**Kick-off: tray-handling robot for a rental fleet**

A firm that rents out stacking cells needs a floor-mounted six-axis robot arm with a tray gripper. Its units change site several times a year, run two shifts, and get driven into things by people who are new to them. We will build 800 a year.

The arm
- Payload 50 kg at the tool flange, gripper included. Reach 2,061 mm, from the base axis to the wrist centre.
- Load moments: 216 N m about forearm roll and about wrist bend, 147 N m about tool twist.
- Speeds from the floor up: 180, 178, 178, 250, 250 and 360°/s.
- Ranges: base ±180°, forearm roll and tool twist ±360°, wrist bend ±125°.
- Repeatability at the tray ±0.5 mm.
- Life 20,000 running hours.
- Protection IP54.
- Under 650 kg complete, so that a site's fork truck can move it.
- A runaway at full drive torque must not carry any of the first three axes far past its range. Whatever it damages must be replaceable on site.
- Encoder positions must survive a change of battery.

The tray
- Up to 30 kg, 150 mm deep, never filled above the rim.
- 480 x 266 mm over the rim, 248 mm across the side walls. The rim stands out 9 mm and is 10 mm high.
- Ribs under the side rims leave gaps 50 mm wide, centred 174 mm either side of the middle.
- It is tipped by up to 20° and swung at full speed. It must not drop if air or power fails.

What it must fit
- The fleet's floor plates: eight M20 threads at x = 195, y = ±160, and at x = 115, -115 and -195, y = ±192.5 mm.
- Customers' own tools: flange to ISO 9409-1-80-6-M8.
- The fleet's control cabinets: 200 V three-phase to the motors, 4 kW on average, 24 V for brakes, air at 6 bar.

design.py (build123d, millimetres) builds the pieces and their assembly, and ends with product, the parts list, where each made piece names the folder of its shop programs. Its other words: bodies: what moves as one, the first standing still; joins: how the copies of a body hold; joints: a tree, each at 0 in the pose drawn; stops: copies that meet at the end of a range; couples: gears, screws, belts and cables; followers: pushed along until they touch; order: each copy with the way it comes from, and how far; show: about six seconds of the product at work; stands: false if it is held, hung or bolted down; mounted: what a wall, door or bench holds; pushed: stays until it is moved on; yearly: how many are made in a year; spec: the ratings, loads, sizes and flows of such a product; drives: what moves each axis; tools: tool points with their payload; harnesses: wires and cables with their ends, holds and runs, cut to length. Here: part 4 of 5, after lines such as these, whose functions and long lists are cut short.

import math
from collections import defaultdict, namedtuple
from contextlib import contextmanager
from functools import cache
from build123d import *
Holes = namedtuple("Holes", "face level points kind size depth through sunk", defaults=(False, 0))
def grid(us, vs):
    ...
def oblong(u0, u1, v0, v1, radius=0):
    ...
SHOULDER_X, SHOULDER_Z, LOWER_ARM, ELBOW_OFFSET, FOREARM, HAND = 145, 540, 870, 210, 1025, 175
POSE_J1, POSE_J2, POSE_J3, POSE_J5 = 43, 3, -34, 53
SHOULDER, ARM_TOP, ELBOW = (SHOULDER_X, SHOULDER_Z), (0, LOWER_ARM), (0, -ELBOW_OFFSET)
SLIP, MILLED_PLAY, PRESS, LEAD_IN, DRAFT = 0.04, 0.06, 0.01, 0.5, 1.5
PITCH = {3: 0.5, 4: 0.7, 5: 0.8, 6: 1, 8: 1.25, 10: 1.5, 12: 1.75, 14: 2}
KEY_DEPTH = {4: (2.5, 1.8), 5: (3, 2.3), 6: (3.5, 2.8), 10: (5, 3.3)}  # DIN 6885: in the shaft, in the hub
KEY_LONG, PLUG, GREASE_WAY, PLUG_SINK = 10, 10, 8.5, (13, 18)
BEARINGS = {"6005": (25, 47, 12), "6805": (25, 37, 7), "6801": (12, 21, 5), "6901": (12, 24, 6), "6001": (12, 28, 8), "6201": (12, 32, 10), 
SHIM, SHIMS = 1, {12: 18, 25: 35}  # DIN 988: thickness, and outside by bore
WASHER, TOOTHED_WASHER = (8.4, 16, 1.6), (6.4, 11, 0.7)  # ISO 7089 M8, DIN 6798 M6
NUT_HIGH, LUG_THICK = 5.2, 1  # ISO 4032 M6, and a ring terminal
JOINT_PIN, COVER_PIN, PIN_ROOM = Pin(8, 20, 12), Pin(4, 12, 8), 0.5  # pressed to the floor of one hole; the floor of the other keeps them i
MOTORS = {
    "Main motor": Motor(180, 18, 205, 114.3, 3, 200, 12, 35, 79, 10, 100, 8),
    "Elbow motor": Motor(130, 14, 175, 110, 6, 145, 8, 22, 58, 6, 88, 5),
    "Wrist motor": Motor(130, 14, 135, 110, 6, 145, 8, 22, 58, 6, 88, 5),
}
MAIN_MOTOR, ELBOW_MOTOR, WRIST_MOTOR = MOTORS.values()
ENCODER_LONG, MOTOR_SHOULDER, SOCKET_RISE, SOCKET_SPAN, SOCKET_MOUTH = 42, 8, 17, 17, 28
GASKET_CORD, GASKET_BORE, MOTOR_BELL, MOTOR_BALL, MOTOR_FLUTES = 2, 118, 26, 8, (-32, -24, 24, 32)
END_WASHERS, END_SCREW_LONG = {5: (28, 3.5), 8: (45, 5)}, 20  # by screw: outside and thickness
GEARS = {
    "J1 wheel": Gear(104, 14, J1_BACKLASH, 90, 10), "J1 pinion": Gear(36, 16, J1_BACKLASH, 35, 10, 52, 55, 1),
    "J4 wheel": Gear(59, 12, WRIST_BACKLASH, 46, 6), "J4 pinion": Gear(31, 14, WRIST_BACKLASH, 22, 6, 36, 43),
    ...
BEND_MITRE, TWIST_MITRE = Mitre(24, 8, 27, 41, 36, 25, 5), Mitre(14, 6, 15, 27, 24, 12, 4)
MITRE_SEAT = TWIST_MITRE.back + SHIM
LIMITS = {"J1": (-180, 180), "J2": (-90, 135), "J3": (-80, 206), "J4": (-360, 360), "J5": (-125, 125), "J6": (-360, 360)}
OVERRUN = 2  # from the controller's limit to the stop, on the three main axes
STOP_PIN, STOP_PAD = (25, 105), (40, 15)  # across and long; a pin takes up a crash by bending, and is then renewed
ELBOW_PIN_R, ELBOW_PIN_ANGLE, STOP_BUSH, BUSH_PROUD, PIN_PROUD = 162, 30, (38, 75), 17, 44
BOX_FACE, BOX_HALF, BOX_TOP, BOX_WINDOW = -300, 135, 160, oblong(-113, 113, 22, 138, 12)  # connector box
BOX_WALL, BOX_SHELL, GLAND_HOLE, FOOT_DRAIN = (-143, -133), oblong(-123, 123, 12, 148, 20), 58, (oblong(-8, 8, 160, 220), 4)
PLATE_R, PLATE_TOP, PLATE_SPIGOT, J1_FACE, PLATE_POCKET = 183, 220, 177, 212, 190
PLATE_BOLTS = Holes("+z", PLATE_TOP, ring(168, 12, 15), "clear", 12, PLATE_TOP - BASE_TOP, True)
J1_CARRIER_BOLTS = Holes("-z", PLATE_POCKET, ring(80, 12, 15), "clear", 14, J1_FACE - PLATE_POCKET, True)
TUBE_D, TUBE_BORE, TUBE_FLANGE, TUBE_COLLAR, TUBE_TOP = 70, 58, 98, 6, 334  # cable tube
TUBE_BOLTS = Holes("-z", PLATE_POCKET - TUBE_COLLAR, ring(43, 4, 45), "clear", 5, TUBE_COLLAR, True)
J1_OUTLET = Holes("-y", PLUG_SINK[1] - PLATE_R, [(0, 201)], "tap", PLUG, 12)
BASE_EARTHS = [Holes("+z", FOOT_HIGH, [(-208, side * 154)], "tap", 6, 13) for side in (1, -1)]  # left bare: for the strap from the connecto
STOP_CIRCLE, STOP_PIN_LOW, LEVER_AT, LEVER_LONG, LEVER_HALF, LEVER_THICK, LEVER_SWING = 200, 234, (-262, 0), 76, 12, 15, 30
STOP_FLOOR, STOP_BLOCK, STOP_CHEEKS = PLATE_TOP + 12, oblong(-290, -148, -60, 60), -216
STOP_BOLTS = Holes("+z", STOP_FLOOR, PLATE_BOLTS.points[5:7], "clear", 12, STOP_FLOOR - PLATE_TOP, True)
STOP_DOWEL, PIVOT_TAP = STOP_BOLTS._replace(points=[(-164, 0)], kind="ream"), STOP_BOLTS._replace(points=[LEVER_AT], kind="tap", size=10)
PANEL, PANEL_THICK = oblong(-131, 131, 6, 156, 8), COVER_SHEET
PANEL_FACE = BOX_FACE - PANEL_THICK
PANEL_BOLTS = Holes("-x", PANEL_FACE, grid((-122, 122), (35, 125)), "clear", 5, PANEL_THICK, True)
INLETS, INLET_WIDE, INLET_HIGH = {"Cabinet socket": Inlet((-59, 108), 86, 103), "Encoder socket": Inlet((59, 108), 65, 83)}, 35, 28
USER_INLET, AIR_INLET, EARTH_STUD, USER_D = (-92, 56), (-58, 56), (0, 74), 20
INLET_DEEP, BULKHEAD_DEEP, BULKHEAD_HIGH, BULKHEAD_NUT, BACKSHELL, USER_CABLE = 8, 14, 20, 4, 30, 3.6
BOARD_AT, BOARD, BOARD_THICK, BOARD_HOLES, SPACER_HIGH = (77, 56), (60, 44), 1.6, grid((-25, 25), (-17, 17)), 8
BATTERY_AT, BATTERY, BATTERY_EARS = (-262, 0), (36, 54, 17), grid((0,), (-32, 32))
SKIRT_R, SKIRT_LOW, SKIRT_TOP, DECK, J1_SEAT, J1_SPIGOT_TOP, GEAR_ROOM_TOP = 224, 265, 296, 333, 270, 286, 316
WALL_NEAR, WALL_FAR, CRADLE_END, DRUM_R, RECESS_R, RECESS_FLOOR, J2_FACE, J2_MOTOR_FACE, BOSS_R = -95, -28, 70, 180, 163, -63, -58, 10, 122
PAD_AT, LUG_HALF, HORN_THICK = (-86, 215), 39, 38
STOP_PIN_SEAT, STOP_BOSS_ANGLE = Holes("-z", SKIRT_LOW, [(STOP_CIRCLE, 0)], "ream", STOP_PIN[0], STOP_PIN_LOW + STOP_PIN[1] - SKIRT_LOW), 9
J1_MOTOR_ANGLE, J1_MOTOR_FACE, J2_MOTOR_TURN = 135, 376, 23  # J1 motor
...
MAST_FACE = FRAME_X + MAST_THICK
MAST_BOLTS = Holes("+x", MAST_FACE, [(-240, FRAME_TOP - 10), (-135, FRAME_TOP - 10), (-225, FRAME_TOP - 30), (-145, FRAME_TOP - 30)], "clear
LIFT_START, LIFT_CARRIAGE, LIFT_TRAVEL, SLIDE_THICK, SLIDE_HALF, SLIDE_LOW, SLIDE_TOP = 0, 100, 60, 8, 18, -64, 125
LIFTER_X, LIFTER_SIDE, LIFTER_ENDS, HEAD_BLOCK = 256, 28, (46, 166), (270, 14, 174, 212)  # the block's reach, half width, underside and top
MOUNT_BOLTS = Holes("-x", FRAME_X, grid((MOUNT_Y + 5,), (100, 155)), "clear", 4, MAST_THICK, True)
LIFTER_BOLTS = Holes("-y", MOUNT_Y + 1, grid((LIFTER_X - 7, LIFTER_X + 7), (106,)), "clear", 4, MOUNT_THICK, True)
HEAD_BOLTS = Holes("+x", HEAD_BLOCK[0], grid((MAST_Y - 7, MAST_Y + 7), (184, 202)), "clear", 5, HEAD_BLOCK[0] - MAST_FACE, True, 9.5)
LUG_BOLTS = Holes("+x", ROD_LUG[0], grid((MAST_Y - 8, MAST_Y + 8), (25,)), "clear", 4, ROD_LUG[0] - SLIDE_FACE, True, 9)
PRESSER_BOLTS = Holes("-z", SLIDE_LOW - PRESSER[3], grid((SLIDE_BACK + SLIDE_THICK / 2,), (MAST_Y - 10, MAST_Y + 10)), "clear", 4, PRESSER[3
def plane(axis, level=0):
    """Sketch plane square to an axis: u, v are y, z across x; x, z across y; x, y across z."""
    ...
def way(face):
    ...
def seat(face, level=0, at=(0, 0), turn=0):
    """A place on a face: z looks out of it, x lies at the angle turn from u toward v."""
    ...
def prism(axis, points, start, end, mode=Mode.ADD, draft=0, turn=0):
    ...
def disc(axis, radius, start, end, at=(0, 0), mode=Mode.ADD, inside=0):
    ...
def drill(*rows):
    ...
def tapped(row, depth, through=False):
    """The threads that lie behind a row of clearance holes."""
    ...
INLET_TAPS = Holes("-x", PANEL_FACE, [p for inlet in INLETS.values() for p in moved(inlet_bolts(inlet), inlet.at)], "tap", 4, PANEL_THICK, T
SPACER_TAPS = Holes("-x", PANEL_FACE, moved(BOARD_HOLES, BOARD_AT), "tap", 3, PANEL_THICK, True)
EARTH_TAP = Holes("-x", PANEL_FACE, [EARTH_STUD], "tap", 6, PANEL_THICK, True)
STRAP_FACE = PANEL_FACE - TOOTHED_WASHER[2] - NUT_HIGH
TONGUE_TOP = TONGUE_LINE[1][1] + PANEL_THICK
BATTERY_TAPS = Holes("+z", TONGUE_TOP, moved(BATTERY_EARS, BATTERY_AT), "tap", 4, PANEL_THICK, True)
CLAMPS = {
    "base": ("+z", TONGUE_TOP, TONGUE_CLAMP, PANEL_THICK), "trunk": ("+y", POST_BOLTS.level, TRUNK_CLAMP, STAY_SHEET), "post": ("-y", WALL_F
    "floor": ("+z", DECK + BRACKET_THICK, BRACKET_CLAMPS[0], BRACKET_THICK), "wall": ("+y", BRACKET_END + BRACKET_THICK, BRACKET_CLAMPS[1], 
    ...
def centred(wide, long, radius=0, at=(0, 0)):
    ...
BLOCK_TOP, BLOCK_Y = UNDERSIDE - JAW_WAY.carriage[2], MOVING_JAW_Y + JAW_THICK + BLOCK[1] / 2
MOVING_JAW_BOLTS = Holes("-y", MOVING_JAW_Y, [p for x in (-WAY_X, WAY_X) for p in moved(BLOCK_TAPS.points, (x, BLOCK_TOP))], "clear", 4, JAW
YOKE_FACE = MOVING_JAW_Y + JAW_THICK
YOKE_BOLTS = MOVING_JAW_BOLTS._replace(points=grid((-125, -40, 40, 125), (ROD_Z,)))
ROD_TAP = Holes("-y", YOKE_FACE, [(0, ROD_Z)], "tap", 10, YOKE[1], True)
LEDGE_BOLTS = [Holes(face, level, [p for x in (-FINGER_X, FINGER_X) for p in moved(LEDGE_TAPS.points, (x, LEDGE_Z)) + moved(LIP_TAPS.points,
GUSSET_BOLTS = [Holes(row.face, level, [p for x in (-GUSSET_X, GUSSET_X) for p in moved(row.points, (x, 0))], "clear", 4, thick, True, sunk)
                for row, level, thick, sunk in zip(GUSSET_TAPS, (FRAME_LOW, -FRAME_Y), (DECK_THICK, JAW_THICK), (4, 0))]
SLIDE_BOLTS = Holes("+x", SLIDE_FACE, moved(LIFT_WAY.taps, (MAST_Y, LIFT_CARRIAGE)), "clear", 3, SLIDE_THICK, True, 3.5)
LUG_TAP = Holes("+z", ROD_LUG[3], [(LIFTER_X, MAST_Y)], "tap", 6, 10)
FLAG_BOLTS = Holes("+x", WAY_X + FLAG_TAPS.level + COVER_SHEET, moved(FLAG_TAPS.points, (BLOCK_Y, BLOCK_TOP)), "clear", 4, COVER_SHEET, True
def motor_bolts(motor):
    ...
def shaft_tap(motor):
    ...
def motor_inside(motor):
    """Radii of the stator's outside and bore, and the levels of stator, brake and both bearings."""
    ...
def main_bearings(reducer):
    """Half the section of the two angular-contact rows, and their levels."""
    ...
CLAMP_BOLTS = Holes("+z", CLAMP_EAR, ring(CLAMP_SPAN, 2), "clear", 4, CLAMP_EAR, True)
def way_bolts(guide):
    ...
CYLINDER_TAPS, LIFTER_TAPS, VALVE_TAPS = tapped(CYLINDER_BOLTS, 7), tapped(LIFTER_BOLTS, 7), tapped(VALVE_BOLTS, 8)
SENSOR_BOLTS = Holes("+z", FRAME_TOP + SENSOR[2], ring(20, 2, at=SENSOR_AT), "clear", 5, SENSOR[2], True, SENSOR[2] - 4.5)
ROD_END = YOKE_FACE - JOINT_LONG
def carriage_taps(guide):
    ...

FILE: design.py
@cache
def make_lift_cylinder():
    low, top = LIFTER_ENDS
    at, middle = (LIFTER_X, MAST_Y), (low + top) / 2
    with BuildPart() as barrel:
        disc("z", LIFTER_SIDE / 2 - 1, low, top, at)
        for start, end in ((low + 4, middle - 3), (middle + 3, top - 4)):
            prism("z", centred(LIFTER_SIDE, LIFTER_SIDE, 4, at), start, end)
        prism("y", centred(LIFTER_SIDE - 4, 14, at=(LIFTER_X, middle)), LIFTER_TAPS.level, MAST_Y)
        disc("z", 8, top, HEAD_BLOCK[2], at)  # bears on the head block
        disc("z", 10, top - 20 - LIFT_TRAVEL, top - 12, at, Mode.SUBTRACT)
        disc("z", 4 + SLIP, low, middle, at, Mode.SUBTRACT)
        for z in LIFTER_PORTS:
            disc("y", 4, MAST_Y + LIFTER_SIDE / 2, MAST_Y + LIFTER_SIDE / 2 + 6, (LIFTER_X, z))
            disc("y", 1.25, MAST_Y, MAST_Y + LIFTER_SIDE / 2 + 6, (LIFTER_X, z), Mode.SUBTRACT)
        drill(LIFTER_TAPS)
    return barrel.part


@cache
def make_lift_piston():
    top, at = LIFTER_ENDS[1], (LIFTER_X, MAST_Y)
    with BuildPart() as piston:
        disc("z", 10 - SLIP, top - 20, top - 12, at)
        disc("z", 4, LUG_TAP.level, top - 20, at)
        disc("z", 3, LUG_TAP.level - 9, LUG_TAP.level, at)
    return piston.part


def valve_port(name):
    face, along = VALVE_PORTS[name]
    return Pos(*VALVES_AT) * seat(face, way(face).dot(Vector(VALVES)) / 2, (along, FRAME_LOW + 10)) * Pos(0, 0, VALVE_PORT)


@cache
def make_hose_clip():
    with BuildPart() as clip:
        prism("z", oblong(-5, CLIP_REACH, -5, 5), 0, CLIP_EAR)
        disc("y", CLIP_HIGH - 0.5, -5, 5, (CLIP_REACH, CLIP_HIGH))
        disc("y", CLIP_BORE / 2, -5, 5, (CLIP_REACH, CLIP_HIGH), Mode.SUBTRACT)
        drill(Holes("+z", CLIP_EAR, [(0, 0)], "clear", 4, CLIP_EAR, True))
    return clip.part


@cache
def make_valve_terminal():
    with BuildPart() as valves:
        prism("z", centred(*VALVES[:2], 2, VALVES_AT), FRAME_LOW, FRAME_LOW + VALVES[2] - 10)
        for side in (-1, 1):
            prism("z", centred(VALVES[0] - 6, 16, 2, (VALVES_AT[0], VALVES_AT[1] + side * 12)), FRAME_LOW, FRAME_LOW + VALVES[2])
        with Locations(*[valve_port(name) for name in VALVE_PORTS]):
            Cylinder(4, VALVE_PORT, align=(Align.CENTER, Align.CENTER, Align.MAX))
            Hole(2, VALVE_PORT)
        drill(VALVE_TAPS)
    return valves.part


@cache
def make_distance_sensor():
    with BuildPart() as sensor:
        prism("y", oblong(SENSOR_AT[0] - SENSOR[0] / 2, SENSOR_AT[0] + SENSOR[0] / 2, FRAME_TOP, FRAME_TOP + SENSOR[2], 3), SENSOR_AT[1] - SENSOR[1] / 2, SENSOR_AT[1] + SENSOR[1] / 2)
        drill(SENSOR_BOLTS)
    return sensor.part


@cache
def make_jaw_sensor():
    (wide, long, high), (reach, foot) = SWITCH, SWITCH_FOOT
    with BuildPart() as switch:
        prism("z", centred(wide, long, 1), 0, -high)
        prism("z", oblong(-wide / 2, wide / 2, -reach - wide / 2, 0, 2), 0, -foot)
        disc("z", SWITCH_SLOT[0] / 2 - 0.15, 0, 3, (0, 8 - reach))  # runs in the slot, and keeps the face square
        disc("x", SWITCH_EYE[0] / 2, -wide / 2, 0.1 - wide / 2, (0, -SWITCH_EYE[1]), Mode.SUBTRACT)
        drill(Holes("+z", 0, [(0, -reach)], "clear", SWITCH_BOLTS.size, foot, True))
    return switch.part


# ======== The pieces

ARM_PAINT, PINK, AQUA, VIOLET = "#b7b9d0 paint", "#dba6f0 paint", "#c3e8e8 paint", "#9d9bbd paint"
GEAR_STEEL, SHEET, CAST_ALLOY, PLATE_ALLOY = "case-hardening steel 16MnCr5", "mild steel S235", "aluminium A356", "aluminium 6061-T6"
PIECES = {}


def made(material, finish, *names):
    for name in names:
        PIECES[name] = {"folder": name.lower().replace(" ", "_"), "material": material, "finish": finish}


def thread(start, end, size, male=False, pitch=None):
    return {"male": male, "d": size, "pitch": pitch or PITCH[size], "from": list(start), "to": list(end)}


def threads(*rows):
    return [thread(seat(r.face, r.level, p).position, (seat(r.face, r.level, p) * Pos(0, 0, -r.depth)).position, r.size) for r in rows if r.kind == "tap" for p in r.points]


def bought(name, kind, material=None, finish=None, **more):
    PIECES[name] = {"bought": kind, **({"material": material, "finish": finish or material} if material else {}), **more}
    return name


made("cast iron", ARM_PAINT, "Base", "Reducer plate")
made("ductile iron", ARM_PAINT, "Turret", "Lower arm")
made(CAST_ALLOY, ARM_PAINT, "Elbow housing", "Elbow flange", "Forearm", "Wrist housing", "Bend cover")
made(PLATE_ALLOY, ARM_PAINT, "Motor plate", "Gear cover", "Nose cap")
made(GEAR_STEEL, "steel", *GEARS, "Bend mitre", "Twist mitre")
made("alloy steel 42CrMo4", "steel", "Tube shaft", "Rear tube shaft", "Cross shaft", "Idler pin")
made("hardened shaft steel", "steel", "Inner shaft")
made("steel C45", ARM_PAINT, "Stop pin")
made("alloy steel 42CrMo4", ARM_PAINT, "Stop bush")
made("structural steel S355", "zinc steel", "Stop block", "Stop lever", "Jaw ledge", "Jaw lip")
made("steel C45", "steel", "Cartridge", "Cable tube", "Tool flange")
made(SHEET, ARM_PAINT, "Connector plate", "Harness tongue", "Harness post", "Turret bracket", "Lower cable plate", "Middle cable plate", "Upper cable plate", "Arm hatch",
     "Conduit guide", "Clamp arm", "Elbow cover", "Loop bracket", "Outlet plate", "Jaw flag")
made(SHEET, "steel", "Bearing retainer")
made("FR4", "green plastic", "Battery board")
made("aluminium 6063-T6", "#1c1c20 paint", "Long rail", "Cross rail")
made(PLATE_ALLOY, PINK, "Top plate", "Frame plate", "End block")
made(PLATE_ALLOY, AQUA, "Fixed jaw", "Moving jaw", "Shelf", "Jaw block", "Jaw yoke", "Jaw gusset")
made(PLATE_ALLOY, VIOLET, "Slotted upright", "Mast", "Slide", "Head block", "Rod lug", "Presser bar", "Adapter")
made(PLATE_ALLOY, "#cdb2aa paint", "Lifter mount")
made("rubber NBR", "#b9b96a plastic", "Jaw pad")

MOTOR_KINDS = {  # grams of housing, stator, rotor, brake, encoder and one ball cage
    "Main motor": ("AC servo motor 200 V 4.4 kW 28.4 Nm 28 A, to 4500 rpm, with shaft seal, 24 V brake and absolute encoder", (7400, 9000, 6300, 3300, 200, 70)),
    "Elbow motor": ("AC servo motor 200 V 2 kW 12.7 Nm 13 A, to 4500 rpm, with shaft seal, 24 V brake and absolute encoder", (3100, 3600, 2400, 1700, 150, 50)),
    "Wrist motor": ("AC servo motor 200 V 0.85 kW 5.4 Nm 5.5 A, to 4500 rpm, with shaft seal, 24 V brake and absolute encoder", (2500, 1900, 1400, 1600, 150, 50)),
}
MOTOR_PARTS = {"housing": ("aluminium", ARM_PAINT), "stator": ("copper", "copper"), "rotor": ("steel", "steel"), "brake": ("steel", "blackened steel"), "encoder": ("plastic", "black plastic"), "ball cage": ("steel", "chrome")}
for motor_name, (kind, masses) in MOTOR_KINDS.items():
    for (part, look), grams in zip(MOTOR_PARTS.items(), masses):
        bought(f"{motor_name} {part}", kind, *look, grams=grams, threads=threads(shaft_tap(MOTORS[motor_name])) if part == "rotor" else [])

RATIOS = {"J1": 45, "J2": 141, "J3": 145, "J4": 49, "J5": 57, "J6": 57}
RATED = {"J1": 1960, "J2": 3130, "J3": 1470, "J4": 390, "J5": 340, "J6": 245}
REDUCER_GRAMS = {"J1": (13500, 13600, 1800), "J2": (13800, 27500, 1150), "J3": (10200, 19700, 330), "J4": (6300, 3400, 1300), "J5": (3500, 3300, 450), "J6": (1150, 1900, 100)}
for joint, reducer in REDUCERS.items():
    kind = f"cycloidal reducer 1:{RATIOS[joint]} {RATED[joint]} Nm, flange {2 * reducer.flange}, with main bearings and input gear"
    for part, finish, rows, grams in zip(("case", "carrier", "input"), (ARM_PAINT, "steel", "steel"), ([reducer.case_holes], [reducer.carrier_holes], []), REDUCER_GRAMS[joint]):
        bought(f"{joint} reducer {part}", kind, "steel", finish, grams=grams, threads=threads(*rows))
    bought(f"{joint} reducer main bearing", kind, "steel", "chrome")
    bought(f"{joint} reducer seal", kind, "rubber FKM", "#5a2e26 plastic")

for number, sizes in BEARINGS.items():
    for part, finish in (("inner ring", "steel"), ("ball cage", "brass"), ("outer ring", "steel")):
        bought(f"Bearing {number} {part}", "{} deep-groove ball bearing {} x {} x {}, clearance C3".format("open" if number in ("6901", "6001", "6201") else "sealed", *sizes), "steel", finish)

for size, (outside, thick) in END_WASHERS.items():
    bought(f"End washer M{size}", f"countersunk shaft-end washer {outside} x {thick}", "steel", "blackened steel")
    bought(f"End screw M{size}", f"ISO10642 M{size}x{END_SCREW_LONG}", "steel", "zinc steel")
bought("Earth nut", "ISO4032 M6", "steel", "zinc steel")
bought("Toothed washer", "serrated lock washer DIN 6798 A 6.4", "steel", "zinc steel")
bought("Washer", "ISO7089 M8", "steel", "blackened steel")  # 300 HV
for size, outside in SHIMS.items():
    bought(f"Shim {size}", f"shim ring DIN 988 {size} x {outside} x {SHIM}, graded from 0.8 to 1.2", "steel")
bought("Retaining ring", "snap ring for a bore of 47", "spring steel", "blackened steel", flexible=True)
bought("Steady bearing", "sealed drawn-cup needle bearing HK 1416 2RS, 14 x 20 x 16", "steel")
bought("Trunk grommet", f"open edge grommet for a hole of {TUBE_BORE}", "rubber NBR", "black rubber")
bought("Trunk gland", f"split sealing grommet IP54 for a hole of {GLAND_HOLE} and a cable of {TRUNK_D} to {TRUNK_D + 1}", "rubber NBR", "black rubber")
for name, sizes in (("Tube seal", TUBE_SEAL), ("Cheek seal", CHEEK_SEAL), ("Root seal", ROOT_SEAL), ("Neck seal", NECK_SEAL)):
    bought(name, "oil seal DIN 3760 A {} x {} x {}".format(*sizes), "rubber NBR", "black rubber")
bought("Seal ring", f"hardened inner ring {BEND_MITRE.bore} x {NECK_SEAL[0]} x {SEAL_RING}, plunge-ground for an oil seal", "steel")
bought("Grease plug", "screw plug M10 with sealing coat", "steel", "zinc steel", threads=[thread((0, 0, 0), (0, 0, -8), PLUG, True)])
bought("Stop pad", "polyurethane stop pad 40 x 15", "TPU", "black rubber")
bought("Shoulder screw", "low-head shoulder screw 12 x 16, M10, head 18 x 4", "steel", "blackened steel", threads=[thread((0, 0, 0), (0, 0, -16), PIVOT_TAP.size, True)])
bought("Conduit clamp", f"conduit clamp {CONDUIT_D}", "PA6", ARM_PAINT)
bought("Harness clamp", f"cable clamp {TRUNK_D}", "PA6", ARM_PAINT)
bought("Guide ring", "sliding conduit holder 58", "PA6", ARM_PAINT)
bought("Hose clip", "screw-on cable clip 9", "PA6", "black plastic")
bought("Cabinet socket", "heavy-duty bulkhead socket size 16B, modular: 9 contacts of 40 A, 24 of 10 A, earth bar with 8 terminals, 250 V", "aluminium", "grey paint", grams=260)
bought("Encoder socket", "heavy-duty bulkhead socket size 10B, screened: 42 contacts of 10 A, 250 V", "aluminium", "grey paint", grams=200)
bought("User socket", "M23 bulkhead socket, 6 poles, 60 V", "brass", "chrome", threads=[thread((0, 0, 0), (0, 0, -BULKHEAD_DEEP), USER_D, True, 1.5)])
bought("Air port", "bulkhead air fitting with push-in ends", "brass", "chrome", threads=[thread((0, 0, 0), (0, 0, -BULKHEAD_DEEP), USER_D, True, 1.5)])
bought("Bulkhead nut", "lock nut M20 x 1.5", "brass", "chrome", threads=[thread((0, 0, 0), (0, 0, BULKHEAD_NUT), USER_D, pitch=1.5)])
bought("Socket backshell", "sealed backshell M20 x 1.5 with a gland for a cable of 3 to 5", "brass", "chrome", threads=[thread((0, 0, 0), (0, 0, BACKSHELL - 14), USER_D, pitch=1.5)])
bought("Board spacer", "spacer sleeve 6 x 3.2 x 8", "PA6", "white plastic")
bought("Battery", "lithium battery pack 3.6 V 4 Ah with fuse and leads, in its box", "ABS", "black plastic", grams=55)
bought("Slot nut", "slot nut M5 for 6 mm slots", "steel", "zinc steel", threads=[thread((0, 0, -1.8), (0, 0, -5.2), 5)])
bought("Rail cap", "push-in end cap for a 20 x 40 profile", "PA6", "#c3e8e8 plastic")
for use, guide in GUIDES.items():
    kind = f"linear ball guide size {guide.rail[0]} x {guide.length}"
    bought(f"{use} guide", kind, "steel", "blackened steel")
    bought(f"{use} carriage", kind, "steel", threads=threads(carriage_taps(guide)))
JAW_CYLINDER = f"double-acting pneumatic cylinder, bore {CYLINDER_BORE}, stroke 175, with throttles and a rod lock of 1000 N that air releases"
LIFT_CYLINDER = "double-acting pneumatic cylinder, bore 20, stroke 60, with throttles"
bought("Jaw cylinder", JAW_CYLINDER, "aluminium", grams=1200, threads=threads(CYLINDER_TAPS))
bought("Jaw piston", JAW_CYLINDER, "steel", "chrome", grams=300, threads=[thread((0, ROD_END, ROD_Z), (0, ROD_END + 10, ROD_Z), ROD_TAP.size, True)])
bought("Floating joint", "floating joint M10", "steel", "zinc steel", threads=[thread((0, ROD_END, ROD_Z), (0, ROD_END + 12, ROD_Z), ROD_TAP.size), thread((0, YOKE_FACE, ROD_Z), (0, YOKE_FACE + 15, ROD_Z), ROD_TAP.size, True)])
bought("Lift cylinder", LIFT_CYLINDER, "aluminium", ARM_PAINT, grams=200, threads=threads(LIFTER_TAPS))
bought("Lift piston", LIFT_CYLINDER, "steel", "chrome", grams=60, threads=[thread((LIFTER_X, MAST_Y, LUG_TAP.level), (LIFTER_X, MAST_Y, LUG_TAP.level - 9), 6, True)])
bought("Valve terminal", "valve terminal 24 V 2 W: two latching 5/2 valves, a 3/2 valve that vents the rod lock when off, check valve, regulator, pressure switch, three inputs", "aluminium", AQUA, grams=260, threads=threads(VALVE_TAPS))
bought("Distance sensor", "laser distance sensor 24 V 1 W", "ABS", "#4a96ff plastic", grams=70)
bought("Jaw sensor", f"inductive proximity sensor 24 V 0.2 W, face {SWITCH_EYE[0]}, range 1.5", "ABS", "black plastic", grams=8)

# ======== Assembly, from the base outward
# Screws are of grade 12.9 and go in with thread locker, which also seals those that reach into grease
# Where a grease room's flange or the connector plate has no O-ring, it is closed with liquid gasket

BASE = Rot(0, 0, -POSE_J1)
TURRET = Location()
ARM = Pos(SHOULDER_X, 0, SHOULDER_Z) * Rot(0, POSE_J2, 0)
UPPER = ARM * Pos(0, 0, LOWER_ARM) * Rot(0, -POSE_J3, 0) * Pos(0, 0, ELBOW_OFFSET)
GUIDE = UPPER * Rot(0, GUIDE_SLANT, 0)
FORE = UPPER * Pos(FOREARM, 0, 0)
WRIST = FORE * Rot(0, POSE_J5 - 90, 0)
TOOL = WRIST * Pos(0, 0, -HAND)
SHIELDS = [ARM * Pos(0, y, z) for y, z, _ in CABLE_PLATES]

PLACES, BODIES, JOINS, HOLDS, UNITS = defaultdict(list), defaultdict(list), [], {}, {}
benches = [[]]


def point(frame, *at):
    return [round(c, 4) for c in (frame * Pos(*(at or (0, 0, 0)))).position]


def heading(frame, face, length=1):
    return [round(c, 7) for c in (frame * Pos(way(face) * length)).position - frame.position]


def copy(body, piece, place):
    PLACES[piece].append(place)
    BODIES[body].append(f"{piece}-{len(PLACES[piece])}")
    return BODIES[body][-1]


def step(copies, frame, face, travel):
    benches[-1].append({"put": copies, **({"from": heading(frame, face), "travel": travel} if benches[-1] else {})})


def fit(body, piece, place, face="+z", travel=150, pressed=None):
    """One copy, which comes in from that side of its own frame."""
    name = copy(body, piece, place)
    step([name], place, face, travel)
    if pressed:
        JOINS.append([name, pressed, "press"])
    return name


@contextmanager
def aside(name, frame, face, travel):
    """What is built on the bench, and then comes in as one."""
    benches.append([])
    yield
    steps = benches.pop()
    benches[-1].append({"group": name, "steps": steps})
    step(["@" + name], frame, face, travel)


def screws(body, frame, row, length, way_in=5):
    piece = bought(f"Screw M{row.size}x{length}", f"ISO4762 M{row.size}x{length}", "steel", "zinc steel")
    names = [copy(body, piece, frame * seat(row.face, row.level, p) * Pos(0, 0, -row.sunk)) for p in row.points]
    step(names, frame, row.face, length + row.sunk + way_in)
    return names


def plugs(body, frame, row):
    step([copy(body, "Grease plug", frame * seat(row.face, row.level, p)) for p in row.points], frame, row.face, 20)


def o_ring(body, place, face, size, cord):
    fit(body, bought(f"O ring {size}x{cord}", f"ORING {size}x{cord}"), place * Pos(way(face) * -0.4 * cord), face, 180)


def dowel(size, length):
    return bought(f"Dowel {size}x{length}", f"ISO2338 {size}x{length}")


def diamond_pin(size, length):
    return bought(f"Diamond pin {size}x{length}", f"hardened diamond locating pin {size} x {length}, shank p6, head f7", "steel")


def motor_unit(joint, name, body, place, rotor_place, cages=()):
    parts = {part: copy(body, f"{name} {part}", place) for part in ("housing", "stator", "brake", "encoder")}
    parts["rotor"] = copy(f"{joint} rotor", f"{name} rotor", rotor_place)
    balls = [copy(on, f"{name} ball cage", place * Pos(0, 0, z)) for on, z in zip((*cages, body, body), motor_inside(MOTORS[name])[4])]
    step([*parts.values(), *balls], place, "-z", 100)
    o_ring(body, place, "+z", GASKET_BORE, GASKET_CORD)
    UNITS[joint] = {**parts, "place": place, "motor": MOTORS[name]}


def motor_with_pinion(joint, name, body, place, spun, cages=()):
    """The keyed pinion slides on, and an end screw draws it against the shaft's shoulder."""
    gear, size = GEARS[f"{joint} pinion"], MOTORS[name].end_screw
    motor_unit(joint, name, body, place, spun, cages)
    fit(f"{joint} rotor", f"{joint} pinion", spun * Pos(0, 0, MOTOR_SHOULDER))
    for piece in ("End washer", "End screw"):
        fit(f"{joint} rotor", f"{piece} M{size}", spun * Pos(0, 0, MOTOR_SHOULDER + gear.hub_long + gear.width + gear.nose + END_WASHERS[size][1]), travel=30)


def reducer_unit(joint, case_body, case_place, carrier_body, carrier_place, input_place=None):
    reducer, name = REDUCERS[joint], f"{joint} reducer"
    parts = [copy(case_body, f"{name} case", case_place), copy(carrier_body, f"{name} carrier", carrier_place), copy(case_body, f"{name} seal", case_place * Pos(0, 0, reducer.levels[0]))]
    parts += [copy(case_body, f"{name} main bearing", case_place * Pos(0, 0, z)) for z in main_bearings(reducer)[1]]
    if input_place:
        parts.append(copy(f"{joint} input", f"{name} input", input_place))
    step(parts, case_place, "+z", 150)
    if joint in FACE_RINGS:
        o_ring(carrier_body, carrier_place, "-z", FACE_RINGS[joint], FACE_CORD)


def bearing(number, place, face, inner, outer, cage=None, travel=60):
    """inner, outer: the body, and the copy that each ring is pressed to, or None where it slips in."""
    parts = [copy(on, f"Bearing {number} {part}", place) for on, part in ((inner[0], "inner ring"), (outer[0], "outer ring"), (cage or outer[0], "ball cage"))]
    JOINS.extend([part, mate, "press"] for part, (_, mate) in zip(parts, (inner, outer)) if mate)
    step(parts, place, face, travel)


def key(body, place, mitre, level, face):
    piece = bought(f"Key {mitre.key}", f"parallel key DIN 6885 A {mitre.key} x {mitre.key} x {KEY_LONG}", "steel")
    name = copy(body, piece, place * Pos(mitre.bore / 2 - KEY_DEPTH[mitre.key][0], 0, level))
    benches[-1].append({"put": [name], "path": [heading(place, "+x", 6), heading(place, face, 80)]})


def input_mitre(joint, mitre, piece, spun, place, face):
    """Shim, key and mitre on the input of a wrist reducer."""
    fit(f"{joint} input", f"Shim {mitre.bore}", place * Pos(0, 0, -mitre.back - SHIM), travel=30)
    key(f"{joint} input", spun, mitre, sum(REDUCERS[joint].key[2:]) / 2, face)
    fit(f"{joint} input", piece, place, pressed=f"{joint} reducer input-1")


def locating_pins(body, frame, row, pin, holder):
    """The row's last hole takes a diamond pin, relieved toward the round dowel in its first, or else toward the spigot on the axis."""
    *rounds, last = row.points
    centre = rounds[0] if rounds else (0, 0)
    turn = math.degrees(math.atan2(last[1] - centre[1], last[0] - centre[0]))
    for at in row.points:
        piece = (dowel if at in rounds else diamond_pin)(pin.size, pin.length)
        fit(body, piece, frame * seat(row.face, row.level, at, turn) * Pos(0, 0, -pin.sunk), travel=2 * pin.length, pressed=holder)


def clamp(name, body, frame, face, level, where, thick):
    place = frame * seat(face, level, *where)
    piece, high = ("Guide ring", RING_HIGH) if name == "guide" else ("Harness clamp" if name in ("base", "trunk") else "Conduit clamp", CLAMP_HIGH)
    by = fit(body, piece, place, travel=12)
    HOLDS[name] = {"by": by, "after": by, "at": point(place, 0, 0, high), "along": heading(place, "+y")}
    screws(body, place, CLAMP_BOLTS, CLAMP_EAR + thick)


def in_mesh(turn, toward, wheel, pinion):
    """How a pinion stands that lies toward that angle from a wheel."""
    wheel, pinion = GEARS[wheel].teeth, GEARS[pinion].teeth
    return toward + 180 + 180 / pinion + (toward - turn) * wheel / pinion


# ---- J1
fit("base", "Base", BASE)
with aside("reducer plate", BASE, "+z", 200):
    fit("base", "Reducer plate", BASE)
    plugs("base", BASE, J1_OUTLET)
    with aside("J1 reducer", BASE, "+z", 120):
        reducer_unit("J1", "turret", seat("+z", J1_FACE), "base", BASE * seat("+z", J1_FACE), seat("+z", J1_FACE))
    screws("base", BASE, J1_CARRIER_BOLTS, 45)
    fit("base", "Cable tube", BASE, "-z", 180)
    screws("base", BASE, TUBE_BOLTS, 16)
    fit("base", "Trunk grommet", BASE * seat("+z", TUBE_TOP), travel=30, pressed="Cable tube-1")
screws("base", BASE, PLATE_BOLTS._replace(points=[p for p in PLATE_BOLTS.points if p not in STOP_BOLTS.points]), 60)
fit("base", dowel(12, 30), BASE * seat("+z", STOP_FLOOR - 30, *STOP_DOWEL.points), travel=40, pressed="Reducer plate-1")
benches[-1].append({"put": [copy("base", "Stop block", BASE)], "path": [heading(BASE, "+z", 12.5), heading(BASE, "-x", 100)]})
screws("base", BASE, STOP_BOLTS, 70)
LEVER_PLACE = BASE * seat("+z", STOP_FLOOR, LEVER_AT)
fit("stop lever", "Stop lever", LEVER_PLACE)
fit("base", "Shoulder screw", LEVER_PLACE, travel=50)
fit("J1 input", "J1 wheel", seat("+z", J1_FACE + REDUCERS["J1"].key[2] - 1), pressed="J1 reducer input-1")

with aside("turret", TURRET, "+z", 200):
    fit("turret", "Turret", TURRET)
    fit("turret", "Tube seal", seat("-z", GEAR_ROOM_TOP + TUBE_SEAL[2]), pressed="Turret-1")
    fit("turret", "Stop pin", seat("-z", STOP_PIN_LOW + STOP_PIN[1], *STOP_PIN_SEAT.points), pressed="Turret-1")
    for row in TURRET_PLUGS:
        plugs("turret", TURRET, row)
screws("turret", TURRET, DECK_BOLTS, 80)
fit("turret", "Harness post", TURRET, "+y", 300)
screws("turret", TURRET, POST_BOLTS, 16)
place, spun = (seat("-z", J1_MOTOR_FACE, J1_MOTOR_AT, turn) for turn in (J1_MOTOR_ANGLE - 90, in_mesh(0, J1_MOTOR_ANGLE, "J1 wheel", "J1 pinion")))
with aside("J1 motor", place, "-z", 500):
    motor_with_pinion("J1", "Main motor", "turret", place, spun)
screws("turret", place, motor_bolts(MAIN_MOTOR), 40)

# ---- J2
with aside("lower arm", ARM, "-y", 300):
    fit("lower arm", "Lower arm", ARM)
    fit("lower arm", "Arm hatch", ARM, "+y")
    screws("lower arm", ARM, HATCH_BOLTS, 10)
    for row in (HUB_PLUGS, J3_OUTLET):
        plugs("lower arm", ARM, row)
    for row in STOP_PAD_TAPS:
        place = ARM * seat(row.face, row.level, PAD_AT)
        fit("lower arm", "Stop pad", place, travel=30)
        screws("lower arm", place, STOP_PAD_BOLT, 16)
    with aside("J2 reducer", ARM, "+y", 150):
        reducer_unit("J2", "lower arm", ARM * seat("-y", J2_FACE), "turret", seat("-y", J2_FACE, SHOULDER, -J2_MOTOR_TURN))
    screws("lower arm", ARM * seat("-y", J2_FACE), REDUCERS["J2"].case_holes, 40)
screws("turret", TURRET, J2_CARRIER_BOLTS, 70)
place = seat("-y", J2_MOTOR_FACE, SHOULDER, 180 - J2_MOTOR_TURN)
with aside("J2 motor", place, "-z", 450):
    motor_unit("J2", "Main motor", "turret", place, seat("-y", J2_MOTOR_FACE, SHOULDER))
    fit("J2 rotor", "J2 reducer input", seat("-y", J2_FACE, SHOULDER))
    screws("J2 rotor", seat("-y", J2_FACE, SHOULDER), INPUT_BOLTS["J2"], 110)
screws("turret", place, motor_bolts(MAIN_MOTOR), 40)

# ---- J3
place = UPPER * seat("+y", J3_FACE, ELBOW)
with aside("elbow", UPPER, "+y", 320):
    fit("elbow", "Elbow housing", UPPER)
    mouth = UPPER * seat(BUSH_SEAT.face, BUSH_SEAT.level - BUSH_PROUD, *BUSH_SEAT.points)
    fit("elbow", "Stop bush", mouth * Pos(0, 0, -STOP_BUSH[1]), pressed="Elbow housing-1")
    fit("elbow", "Stop pin", mouth * Pos(0, 0, PIN_PROUD - STOP_PIN[1]), pressed="Stop bush-1")
    with aside("J3 reducer", UPPER, "-y", 180):
        reducer_unit("J3", "elbow", place, "lower arm", ARM * seat("+y", J3_FACE, ARM_TOP))
    screws("elbow", place, REDUCERS["J3"].case_holes, 40)
screws("lower arm", ARM * seat("+y", J3_FACE, ARM_TOP), REDUCERS["J3"].carrier_holes, 90)
with aside("elbow flange", UPPER, "+y", 200):
    fit("elbow", "Elbow flange", UPPER)
    o_ring("elbow", UPPER * seat("-y", SKIRT_GROOVE[1] + 0.8, ELBOW), "+z", *SKIRT_RING)
screws("elbow", UPPER, J3_FLANGE_BOLTS, 25)
plugs("elbow", UPPER, J3_PLUGS)
spun = UPPER * seat("-y", J3_MOTOR_FACE, ELBOW)
with aside("J3 motor", spun, "-z", 220):
    motor_unit("J3", "Elbow motor", "elbow", spun, spun)
    fit("J3 rotor", "J3 reducer input", place, "-z")
    screws("J3 rotor", place, INPUT_BOLTS["J3"], 25)
screws("elbow", spun, motor_bolts(ELBOW_MOTOR), 30)

# ---- Forearm and wrist
TUBE_TURN, CROSS_TURN = WRIST_MOTOR_ANGLES["J5"], 180 / TWIST_MITRE.teeth + POSE_J5 - 90
IDLER_TURN = in_mesh(CROSS_TURN, -90, "Side gear", "Idler")
LOWER_TURN = in_mesh(IDLER_TURN, -90, "Idler", "Side gear")
TUBE, INNER = FORE * seat("+x", turn=TUBE_TURN), FORE * seat("+x")
ROLL = UPPER * seat("-x", J4_FACE)
with aside("forearm", FORE, "+x", 260):
    fit("forearm", "Forearm", FORE)
    for row in (J4_DOWEL, J5_DOWEL):
        locating_pins("forearm", FORE, row, JOINT_PIN, "Forearm-1")
    plugs("forearm", FORE, J4_OUTLET)
    for piece, face, floor in (("Root seal", "-x", ROOT_SEAL_FLOOR), ("Neck seal", "+x", NECK_SEAL_FLOOR)):
        fit("forearm", piece, FORE * seat(face, floor), pressed="Forearm-1")
    with aside("tube shaft", FORE, "+x", 960):
        fit("tube shaft", "Rear tube shaft", TUBE)
        fit("tube shaft", "Steady bearing", TUBE * Pos(0, 0, STEADY_AT), travel=60, pressed="Rear tube shaft-1")
        fit("tube shaft", "Tube shaft", TUBE, travel=60, pressed="Rear tube shaft-1")
        fit("tube shaft", "Seal ring", TUBE * Pos(0, 0, TUBE_SHOULDER), travel=60, pressed="Tube shaft-1")
        bearing("6005", TUBE * Pos(0, 0, TUBE_SHAFT[2]), "+z", ("tube shaft", "Tube shaft-1"), ("forearm", "Forearm-1"))
        fit("tube shaft", "Shim 25", TUBE * Pos(0, 0, RING_AT), travel=30)
        key("tube shaft", TUBE, BEND_MITRE, TUBE_KEYS[1], "+z")
    JOINS.append([fit("forearm", "Retaining ring", INNER * Pos(0, 0, RING_AT), travel=90), "Forearm-1", "snap"])
    fit("tube shaft", "Bend mitre", TUBE, pressed="Tube shaft-1")
    with aside("J4 reducer", FORE, "-x", 220):
        reducer_unit("J4", "elbow", UPPER * seat("-x", J4_FACE, turn=J4_CASE_TURN), "forearm", ROLL, ROLL)
    screws("forearm", ROLL, REDUCERS["J4"].carrier_holes, 100)
    bearing("6805", INNER * Pos(0, 0, WHEEL_AT["J4"]), "-z", ("tube shaft", "Rear tube shaft-1"), ("J4 input", None))
    fit("wrist", "Wrist housing", WRIST, "-z", 200)
    for k, (body, holder, frame, at, turn) in enumerate((("upper cross shaft", "forearm", FORE, (0, 0), CROSS_TURN), ("lower cross shaft", "wrist", WRIST, TWIST_AT, LOWER_TURN)), 1):
        place, spun = frame * Pos(0, 0, at[1]), WRIST * seat("+y", 0, at, turn)
        ends = (body, f"Cross shaft-{k}"), (holder, f"Cartridge-{k}")
        with aside(body, frame, "+y", 100):
            fit(holder, "Cartridge", place)
            bearing("6201", spun * Pos(0, 0, MITRE_SEAT), "-z", *ends, cage="cross cage" if k == 1 else None)
            fit(body, "Cross shaft", spun)
            bearing("6201", spun * Pos(0, 0, CROSS_SHAFT[2]), "+z", *ends)
            fit(body, "Shim 12", spun * Pos(0, 0, TWIST_MITRE.back), "-z", 30)
            key(body, spun, TWIST_MITRE, CROSS_KEYS[0], "-z")
            fit(body, "Twist mitre", WRIST * seat("-y", 0, at, turn), pressed=ends[0][1])
        screws(holder, place, CARTRIDGE_BOLTS, 25)
        fit(body, "Shim 12", spun * Pos(0, 0, CARTRIDGE_BACK), travel=30)
        key(body, spun, TWIST_MITRE, CROSS_KEYS[1], "+z")
        fit(body, "Side gear", spun * Pos(0, 0, CARTRIDGE_BACK + SHIM), pressed=ends[0][1])
    fit("wrist", "Cheek seal", WRIST * seat("+y", CHEEK_IN), pressed="Wrist housing-1")
    bearing("6812", WRIST * seat("+y", CHEEK_BEARING), "+z", ("forearm", "Cartridge-1"), ("wrist", "Wrist housing-1"))
    with aside("inner shaft", FORE, "+x", 980):
        fit("inner shaft", "Inner shaft", INNER)
        key("inner shaft", INNER, TWIST_MITRE, INNER_KEYS[1], "+z")
        fit("inner shaft", "Twist mitre", FORE * seat("-x"), "-z", pressed="Inner shaft-1")
        fit("inner shaft", "Shim 12", INNER * Pos(0, 0, TWIST_MITRE.back), travel=30)
    bearing("6801", TUBE * Pos(0, 0, TUBE_SHAFT[0]), "-z", ("inner shaft", "Inner shaft-1"), ("tube shaft", None))
    with aside("nose cap", FORE, "+x", 60):
        fit("forearm", "Nose cap", FORE)
        bearing("6001", INNER * Pos(0, 0, MITRE_SEAT), "-z", ("inner shaft", "Inner shaft-1"), ("forearm", "Nose cap-1"), "nose cage")
        fit("forearm", "Bearing retainer", FORE, "-x", 30)
        screws("forearm", FORE, RETAINER_BOLTS, 6)
    screws("forearm", FORE, CAP_BOLTS, 10)
    place, turn = WRIST * seat("-y", J5_FACE), 90 + POSE_J5 + 180 / BEND_MITRE.teeth
    with aside("J5 reducer", WRIST, "-y", 150):
        reducer_unit("J5", "wrist", place, "forearm", FORE * seat("-y", J5_FACE), WRIST * seat("-y", J5_FACE, turn=turn))
        input_mitre("J5", BEND_MITRE, "Bend mitre", WRIST * seat("-y", J5_FACE, turn=turn), WRIST * seat("+y", turn=turn), "-z")
    screws("forearm", FORE * seat("-y", J5_FACE), REDUCERS["J5"].carrier_holes, 65)
    screws("wrist", place, REDUCERS["J5"].case_holes, 25)
    fit("wrist", "Bend cover", WRIST, "-y")
    screws("wrist", WRIST, BEND_COVER_BOLTS, 35)
    plugs("wrist", WRIST, BEND_PLUG)
    locating_pins("wrist", WRIST, CHEEK_DOWELS, COVER_PIN, "Wrist housing-1")
    with aside("gear cover", WRIST, "+y", 60):
        spun = WRIST * seat("+y", 0, IDLER_AT, IDLER_TURN)
        wide = BEARINGS["6901"][2]
        fit("idler", "Idler", spun * Pos(0, 0, CHEEK_OUT))
        bearing("6901", spun * Pos(0, 0, CHEEK_OUT), "-z", ("wrist", None), ("idler", "Idler-1"))
        fit("wrist", "Idler pin", spun, "-z", 30)
        fit("wrist", "Shim 12", spun * Pos(0, 0, CHEEK_OUT + wide), travel=30)
        bearing("6901", spun * Pos(0, 0, CHEEK_OUT + wide + SHIM), "+z", ("wrist", None), ("idler", "Idler-1"))
        fit("wrist", "Shim 12", spun * Pos(0, 0, GEAR_COVER_FLOOR - SHIM), travel=30)
        fit("wrist", "Gear cover", WRIST, "+y", 40)
        fit("wrist", f"End screw M{IDLER_BOLT.size}", spun * Pos(0, 0, GEAR_COVER_OUT), travel=30)
    screws("wrist", WRIST, GEAR_COVER_BOLTS, 20)
    for row in (GEAR_COVER_PLUG, TWIST_PLUG):
        plugs("wrist", WRIST, row)
    place, turn = WRIST * seat("+z", J6_FACE), 180 / TWIST_MITRE.teeth - LOWER_TURN
    with aside("J6 reducer", WRIST, "-z", 100):
        reducer_unit("J6", "wrist", place, "tool", place, place * Rot(0, 0, turn))
        input_mitre("J6", TWIST_MITRE, "Twist mitre", place * Rot(0, 0, turn), WRIST * seat("+z", TWIST_AT[1], turn=turn), "+z")
    screws("wrist", place, REDUCERS["J6"].case_holes, 25)
    fit("tool", "Tool flange", TOOL, "-z")
    screws("tool", TOOL, FLANGE_BOLTS, 16)
step([copy("elbow", "Washer", UPPER * seat("-x", SCREW_FLOOR, at)) for at in J4_CASE_BOLTS.points], UPPER, "-x", 70)
screws("elbow", UPPER, J4_CASE_BOLTS._replace(level=SCREW_FLOOR - WASHER[2]), 60)

# ---- Gear case and wrist motors
fit("J4 input", "J4 wheel", INNER * Pos(0, 0, WHEEL_AT["J4"]), "-z", 70, "J4 reducer input-1")
key("tube shaft", TUBE, BEND_MITRE, TUBE_KEYS[0], "-z")
fit("tube shaft", "J5 wheel", TUBE * Pos(0, 0, WHEEL_AT["J5"]), "-z", 70, "Rear tube shaft-1")
key("inner shaft", INNER, TWIST_MITRE, INNER_KEYS[0], "-z")
fit("inner shaft", "J6 wheel", INNER * Pos(0, 0, WHEEL_AT["J6"]), "-z", 70, "Inner shaft-1")
locating_pins("elbow", UPPER, CASE_DOWELS, JOINT_PIN, "Elbow housing-1")
benches[-1].append({"put": [copy("elbow", "Motor plate", UPPER)], "path": [heading(UPPER, "-x", 14), heading(UPPER, "+z", 300)]})
screws("elbow", UPPER, MOTOR_PLATE_BOLTS, 20)
plugs("elbow", UPPER, CASE_PLUGS)
for joint, wheel_turn, sockets, cages in (("J4", 0, 0, ()), ("J5", TUBE_TURN, 90, ("J5 cage",)), ("J6", 0, 0, ("J6 front cage", "J6 rear cage"))):
    place, spun = (UPPER * seat("+x", MOTOR_FACE, WRIST_MOTOR_AT[joint], turn) for turn in (sockets, in_mesh(wheel_turn, WRIST_MOTOR_ANGLES[joint], f"{joint} wheel", f"{joint} pinion")))
    with aside(f"{joint} motor", place, "-z", 320):
        motor_with_pinion(joint, "Wrist motor", "elbow", place, spun, cages)
    screws("elbow", place, motor_bolts(WRIST_MOTOR), 25)


# ---- Harness. Its lower end is wired to the connector plate on the bench. The rest is drawn through the base and up the cable tube as the plate goes home, and then clamped from the turret outward.
def user_lines(body, frame, face, level, spots, thick):
    for piece, at in zip(("User socket", "Air port"), spots):
        fit(body, piece, frame * seat(face, level, at), travel=40)
        fit(body, "Bulkhead nut", frame * seat(face, level, at) * Pos(0, 0, -thick - BULKHEAD_NUT), "-z", 30)


with aside("outlet plate", UPPER, "+x", 100):
    fit("elbow", "Outlet plate", UPPER)
    user_lines("elbow", UPPER, "+x", OUTLET_BOLTS.level, (USER_OUTLET, AIR_OUTLET), LID_THICK)
screws("elbow", UPPER, OUTLET_BOLTS, 12)
BOARD_PLACE = BASE * seat("+x", BOX_FACE + SPACER_HIGH, BOARD_AT)
with aside("connector plate", BASE, "-x", 200):
    fit("base", "Connector plate", BASE)
    for piece, inlet in INLETS.items():
        fit("base", piece, BASE * seat("-x", PANEL_FACE, inlet.at))
    screws("base", BASE, INLET_TAPS._replace(level=PANEL_FACE - 4), 8)
    user_lines("base", BASE, "-x", PANEL_FACE, (USER_INLET, AIR_INLET), PANEL_THICK)
    step([copy("base", "Board spacer", BASE * seat("+x", BOX_FACE, at)) for at in SPACER_TAPS.points], BASE, "+x", 40)
    fit("base", "Battery board", BOARD_PLACE)
    screws("base", BOARD_PLACE, Holes("+z", BOARD_THICK, BOARD_HOLES, "clear", 3, BOARD_THICK), 14)
    fit("base", "Harness tongue", BASE, "+x")
    screws("base", BASE, TONGUE_BOLTS, 8)
    fit("base", "Battery", BASE * seat("+z", TONGUE_TOP, BATTERY_AT))
    BENCH_WIRED = screws("base", BASE, BATTERY_TAPS._replace(level=TONGUE_TOP + 3), 8)[-1]
    [EARTH_SCREW] = screws("base", BASE, EARTH_TAP._replace(face="+x", level=BOX_FACE + LUG_THICK), 20)
    fit("base", "Toothed washer", BASE * seat("-x", PANEL_FACE, EARTH_STUD), travel=20)
    fit("base", "Earth nut", BASE * seat("-x", PANEL_FACE - TOOTHED_WASHER[2], EARTH_STUD), travel=20)
    clamp("base", "base", BASE, *CLAMPS["base"])
    fit("base", "Trunk gland", BASE, "+x", 30, "Base-1")
screws("base", BASE, PANEL_BOLTS, 12)
for row in BASE_EARTHS:
    STRAP_LAID = fit("base", "Toothed washer", BASE * seat(row.face, row.level, *row.points), travel=60)
STRAP_NUT = fit("base", "Earth nut", BASE * seat("-x", STRAP_FACE - LUG_THICK, EARTH_STUD), travel=20)
[STRAP_SCREW], _ = (screws("base", BASE * Pos(0, 0, TOOTHED_WASHER[2] + lug), row, 12) for row, lug in zip(BASE_EARTHS, (LUG_THICK, 0)))

fit("turret", "Turret bracket", TURRET)
screws("turret", TURRET, BRACKET_BOLTS, 16)
for name in ("trunk", "post", "floor", "wall"):
    clamp(name, "turret", TURRET, *CLAMPS[name])
for place, level in zip(SHIELDS, ("Lower", "Middle", "Upper")):
    fit("lower arm", f"{level} cable plate", place, "-y")
    screws("lower arm", place, Holes("-y", -SHIELD_THICK, SHIELD_BOLTS, "clear", 6, SHIELD_THICK), 12)
clamp("low", "lower arm", SHIELDS[0], *CLAMPS["low"])
clamp("high", "lower arm", SHIELDS[1], *CLAMPS["high"])
for name, piece, frame, row, length in (("guide", "Conduit guide", GUIDE, GUIDE_BOLTS, 16), ("arm", "Clamp arm", UPPER, CLAMP_ARM_BOLTS, 16), ("loop", "Loop bracket", UPPER, LOOP_BOLTS, 14), ("lid", "Elbow cover", UPPER, LID_BOLTS, 12)):
    with aside(piece.lower(), frame, row.face, 100):
        fit("elbow", piece, frame)
        clamp(name, "elbow", frame, *CLAMPS[name])
    HOLDS[name]["after"] = "@" + piece.lower()
    PLUGGED = screws("elbow", frame, row, length)[-1]
BACKSHELL_PLACE = UPPER * seat("-x", CASE_FRONT - BULKHEAD_NUT, USER_OUTLET)
benches[-1].append({"put": [copy("elbow", "Socket backshell", BACKSHELL_PLACE)], "path": [heading(UPPER, "-x", 22), heading(UPPER, "-z", 300)]})


# ---- Gripper
def slot_nuts(row, axis):
    """Slid along the rail to the holes of a row; the farthest goes first."""
    behind = tapped(row, 0)
    for at in sorted(behind.points, key=lambda p: plane(row.face).from_local_coords(p).dot(way(axis))):
        place = TOOL * seat(behind.face, behind.level, at, 90 if row.face[1] + axis == "zy" else 0)
        step([copy("tool", "Slot nut", place)], TOOL, "+" + axis, 2 * FRAME_Y + 20)


def guide_unit(use, body, place, at, shift):
    """The carriage is pushed aside for the screws that it covers."""
    guide = GUIDES[use]
    row, carriage = way_bolts(guide), copy(body, f"{use} carriage", place * Pos(0, at, 0))
    step([copy("tool", f"{use} guide", place), carriage], place, "+z", 120)
    for covered in (False, True):
        screws("tool", place, row._replace(points=[p for p in row.points if (abs(p[1] - at) < guide.carriage[1] / 2 + 3) == covered]), guide.screw)
    benches[-1][-1]["aside"] = {carriage: heading(place, "+y", shift)}

with aside("gripper", TOOL, "-z", 260):
    fit("tool", "Top plate", TOOL)
    for y in CROSS_RAILS[1:3]:
        fit("tool", "Cross rail", TOOL * Pos(0, y, FRAME_TOP - RAIL_HIGH / 2) * Rot(0, 0, 90), "-z")
    slot_nuts(TOP_BOLTS, "x")
    screws("tool", TOOL, TOP_BOLTS, 10)
    for turn in (180, 0):
        place = TOOL * Rot(0, 0, turn) * Pos(RAIL_X, 0, FRAME_TOP - RAIL_HIGH / 2)
        fit("tool", "Long rail", place, "+x")
        if turn:
            for y in CROSS_RAILS[::3]:
                fit("tool", "Cross rail", TOOL * Pos(0, y, FRAME_TOP - RAIL_HIGH / 2) * Rot(0, 0, 90), "-z")
            slot_nuts(SENSOR_BOLTS, "x")
        else:
            slot_nuts(MAST_BOLTS, "y")
        screws("tool", place, RAIL_BOLTS, 25)
    for row in (FRAME_BOLTS._replace(points=FRAME_BOLTS.points + SWITCH_BOLTS.points), SHELF_BOLTS):
        slot_nuts(row, "y")
    with aside("jaws", TOOL, "-z", 120):
        fit("tool", "Frame plate", TOOL)
        for x in (-WAY_X, WAY_X):
            guide_unit("Jaw", "jaw", TOOL * seat("-z", UNDERSIDE, (x, WAY_START), 180), BLOCK_Y - WAY_START, 70)
            fit("jaw", "Jaw block", TOOL * Pos(x, BLOCK_Y, BLOCK_TOP), "-z")
            screws("jaw", TOOL * Pos(x, BLOCK_Y, BLOCK_TOP), BLOCK_BOLTS, 20)
        fit("jaw", "Jaw flag", TOOL, "+x", 40)
        screws("jaw", TOOL, FLAG_BOLTS, 10)
        fit("jaw", "Moving jaw", TOOL, "-z")
        screws("jaw", TOOL, MOVING_JAW_BOLTS, 12)
        fit("jaw", "Jaw yoke", TOOL, "-z")
        screws("jaw", TOOL, YOKE_BOLTS, 12)
        fit("jaw", "Floating joint", TOOL, "-y", 40)
        step([copy("tool", "Jaw cylinder", TOOL), copy("jaw", "Jaw piston", TOOL)], TOOL, "-y", 40)
        screws("tool", TOOL, CYLINDER_BOLTS, 12)
        for piece, row in (("Fixed jaw", JAW_BOLTS), ("End block", END_BOLTS)):
            fit("tool", piece, TOOL, "-z")
            screws("tool", TOOL, row, 10)
        for x in (-GUSSET_X, GUSSET_X):
            fit("tool", "Jaw gusset", TOOL * Pos(x, 0, 0), "-z")
        for row, length in zip(GUSSET_BOLTS, (10, 16)):
            screws("tool", TOOL, row, length)
        for body, row, face, y in (("tool", LEDGE_BOLTS[0], "+y", JAW_THICK - FRAME_Y), ("jaw", LEDGE_BOLTS[1], "-y", MOVING_JAW_Y)):
            for x in (-FINGER_X, FINGER_X):
                place = TOOL * seat(face, y, (x, LEDGE_Z))
                ledge = fit(body, "Jaw ledge", place, travel=40)
                JOINS.append([fit(body, "Jaw pad", place * Pos(0, 0, LEDGE_THICK), travel=40), ledge, "glue"])
                fit(body, "Jaw lip", TOOL * seat(face, y, (x, LIP_Z)), travel=40)
            screws(body, TOOL, row, 12)
        fit("tool", "Valve terminal", TOOL)
        screws("tool", TOOL, VALVE_BOLTS, 12)
    screws("tool", TOOL, FRAME_BOLTS, 10)
    for at in SWITCHES_AT:
        fit("tool", "Jaw sensor", TOOL * Pos(*at, UNDERSIDE), "-z")
    screws("tool", TOOL, SWITCH_BOLTS, 16)
    fit("tool", "Distance sensor", TOOL)
    screws("tool", TOOL, SENSOR_BOLTS, 10)
    with aside("shelf", TOOL, "+z", 80):
        fit("tool", "Shelf", TOOL)
        fit("tool", "Slotted upright", TOOL)
        screws("tool", TOOL, UPRIGHT_BOLTS, 16)
    screws("tool", TOOL, SHELF_BOLTS, 10)
    with aside("presser", TOOL, "+x", 80):
        fit("tool", "Mast", TOOL)
        guide_unit("Lift", "presser", TOOL * seat("+x", MAST_FACE, (MAST_Y, LIFT_START)), LIFT_CARRIAGE - LIFT_START, -60)
        fit("presser", "Slide", TOOL, "+x")
        screws("presser", TOOL, SLIDE_BOLTS, 8)
        fit("presser", "Presser bar", TOOL, "-z")
        screws("presser", TOOL, PRESSER_BOLTS, 20)
        fit("tool", "Lifter mount", TOOL, "+x")
        screws("tool", TOOL, MOUNT_BOLTS, 16)
        fit("tool", "Head block", TOOL, "+x")
        screws("tool", TOOL, HEAD_BOLTS, 60)
        with aside("lift cylinder", TOOL, "+x", 60):
            step([copy("tool", "Lift cylinder", TOOL), copy("presser", "Lift piston", TOOL)], TOOL, "+x", 60)
            fit("presser", "Rod lug", TOOL, "-z", 20)
        screws("tool", TOOL, LIFTER_BOLTS, 14)
        screws("presser", TOOL, LUG_BOLTS, 35)
    screws("tool", TOOL, MAST_BOLTS, 10)
    for (k, x), (face, y) in grid(list(enumerate((-RAIL_X, RAIL_X), 1)), (("-y", -FRAME_Y), ("+y", FRAME_Y))):
        fit("tool", "Rail cap", TOOL * seat(face, y, (x, FRAME_TOP - RAIL_HIGH / 2)), travel=20, pressed=f"Long rail-{k}")
    fit("tool", "Adapter", TOOL)
    locating_pins("tool", TOOL, FLANGE_DOWEL._replace(face="+z"), TOOL_PIN, "Adapter-1")
screws("tool", TOOL, TOOL_BOLTS, 30, 140)
benches[-1][-1]["aside"] = dict.fromkeys(BODIES["jaw"], heading(TOOL, "+y", 100))  # the open jaw frees the screws
CLIPS = []
for body, frame, row, turn in (("elbow", UPPER, OUTLET_CLIP_TAP, 90), ("forearm", FORE, CLIP_TAP, 90), ("wrist", WRIST, WRIST_CLIP_TAP, 0),
                               *[("tool", TOOL, TOOL_CLIP_TAPS._replace(points=[at]), turn) for at, turn in zip(TOOL_CLIP_TAPS.points, (110, 0, 0))]):
    place = frame * seat(row.face, row.level, *row.points, turn)
    CLIPS.append({"by": fit(body, "Hose clip", place, travel=12), "at": point(place, CLIP_REACH, 0, CLIP_HIGH), "along": heading(place, "+y")})
    screws(body, frame * Pos(way(row.face) * CLIP_EAR), row, 8)

# ======== Joints

JOINTS, COUPLES = [], []
RANGES = {joint: (low - pose, high - pose) for (joint, (low, high)), pose in zip(LIMITS.items(), (POSE_J1, POSE_J2, POSE_J3, 0, POSE_J5, 0))}
SPEEDS = {"J1": 180, "J2": 178, "J3": 178, "J4": 250, "J5": 250, "J6": 360}


def hinge(name, on, moves, place, **more):
    JOINTS.append({"name": name, "type": "hinge", "on": on, "moves": moves, "at": point(place), "axis": heading(place, "+z"), **more})


def follows(body, on, place, drive, ratio, *between, **more):
    hinge(body, on, body, place)
    COUPLES.append({"follows": body, "drive": drive, "ratio": ratio, "between": list(between), **more})


def reduces(joint, body, on, place, output):
    follows(body, on, place, joint, RATIOS[joint], f"{joint} reducer input-1", f"{joint} reducer {output}-1", unit=True)


def motor_share(joint, body, on, drive):
    follows(body, on, UNITS[joint]["place"] * Rot(180 * (joint == "J1"), 0, 0), drive, -GEARS[f"{joint} wheel"].teeth / GEARS[f"{joint} pinion"].teeth, f"{joint} pinion-1", f"{joint} wheel-1")


LINKS = ("base", "turret", "lower arm", "elbow", "forearm", "wrist", "tool")
AXES = dict(zip(RANGES, (seat("+z", J1_SEAT), seat("+y", HUB_IN, SHOULDER), ARM * seat("-y", RING_NEAR, ARM_TOP), UPPER * seat("+x", NOSE_END), FORE * seat("+y", BEND_RING[0]), WRIST * seat("+z", J6_SEAT))))
for joint, on, moves in zip(RANGES, LINKS, LINKS[1:]):
    hinge(joint, on, moves, AXES[joint], range=list(RANGES[joint]))
for name, face, at, travel in (("jaw", "+y", (WAY_X, BLOCK_Y, UNDERSIDE), JAW_TRAVEL), ("presser", "+z", (MAST_FACE, MAST_Y, LIFT_CARRIAGE), (-LIFT_TRAVEL, 0))):
    JOINTS.append({"name": name, "type": "slide", "on": "tool", "moves": name, "at": point(TOOL, *at), "axis": heading(TOOL, face), "range": list(travel)})
hinge("stop lever", "base", "stop lever", LEVER_PLACE * Pos(0, 0, LEVER_THICK / 2), range=[-LEVER_SWING, LEVER_SWING])

STOPS = [{"joint": name, "at": at, "between": [f"{unit} piston-1", f"{unit} cylinder-1"]} for name, unit, ends in (("jaw", "Jaw", JAW_TRAVEL), ("presser", "Lift", (-LIFT_TRAVEL, 0))) for at in ends]
for k, side in enumerate((-1, 1)):
    STOPS.append({"joint": "stop lever", "at": side * LEVER_SWING, "between": ["Stop lever-1", "Stop block-1"]})
    for joint, *between in (("J2", f"Stop pad-{k + 1}", "Turret-1"), ("J3", "Stop pin-2", "Lower arm-1")):
        STOPS.append({"joint": joint, "at": RANGES[joint][k] + side * OVERRUN, "between": between})

reduces("J1", "J1 input", "turret", AXES["J1"], "carrier")
motor_share("J1", "J1 rotor", "turret", "J1 input")
reduces("J2", "J2 rotor", "turret", AXES["J2"], "case")
reduces("J3", "J3 rotor", "elbow", AXES["J3"], "carrier")
reduces("J4", "J4 input", "elbow", AXES["J4"], "carrier")
motor_share("J4", "J4 rotor", "elbow", "J4 input")

reduces("J5", "J5 input", "forearm", AXES["J5"], "case")
follows("tube shaft", "forearm", FORE * seat("+x", TUBE_SHAFT[2]), "J5 input", -1, "Bend mitre-1", "Bend mitre-2")
motor_share("J5", "J5 cage", "elbow", "J4")
motor_share("J5", "J5 rotor", "J5 cage", "tube shaft")

reduces("J6", "J6 input", "wrist", AXES["J6"], "carrier")
follows("lower cross shaft", "wrist", WRIST * seat("+y", CHEEK_BEARING, TWIST_AT), "J6 input", 1, "Twist mitre-2", "Twist mitre-4")
follows("idler", "wrist", WRIST * seat("+y", GEAR_COVER_FLOOR - 6, IDLER_AT), "lower cross shaft", -1, "Idler-1", "Side gear-2")
place = FORE * seat("+y", TWIST_MITRE.back + 3)
follows("cross cage", "forearm", place, "J5", 1, "Side gear-1", "Idler-1")
follows("upper cross shaft", "cross cage", place, "idler", -1, "Side gear-1", "Idler-1")
place = FORE * seat("+x", TWIST_MITRE.back + 3)
follows("nose cage", "forearm", place, "cross cage", -1, "Twist mitre-3", "Twist mitre-1")
follows("inner shaft", "nose cage", place, "upper cross shaft", -1, "Twist mitre-3", "Twist mitre-1")
motor_share("J6", "J6 front cage", "elbow", "nose cage")
motor_share("J6", "J6 rear cage", "J6 front cage", "J4")
motor_share("J6", "J6 rotor", "J6 rear cage", "inner shaft")
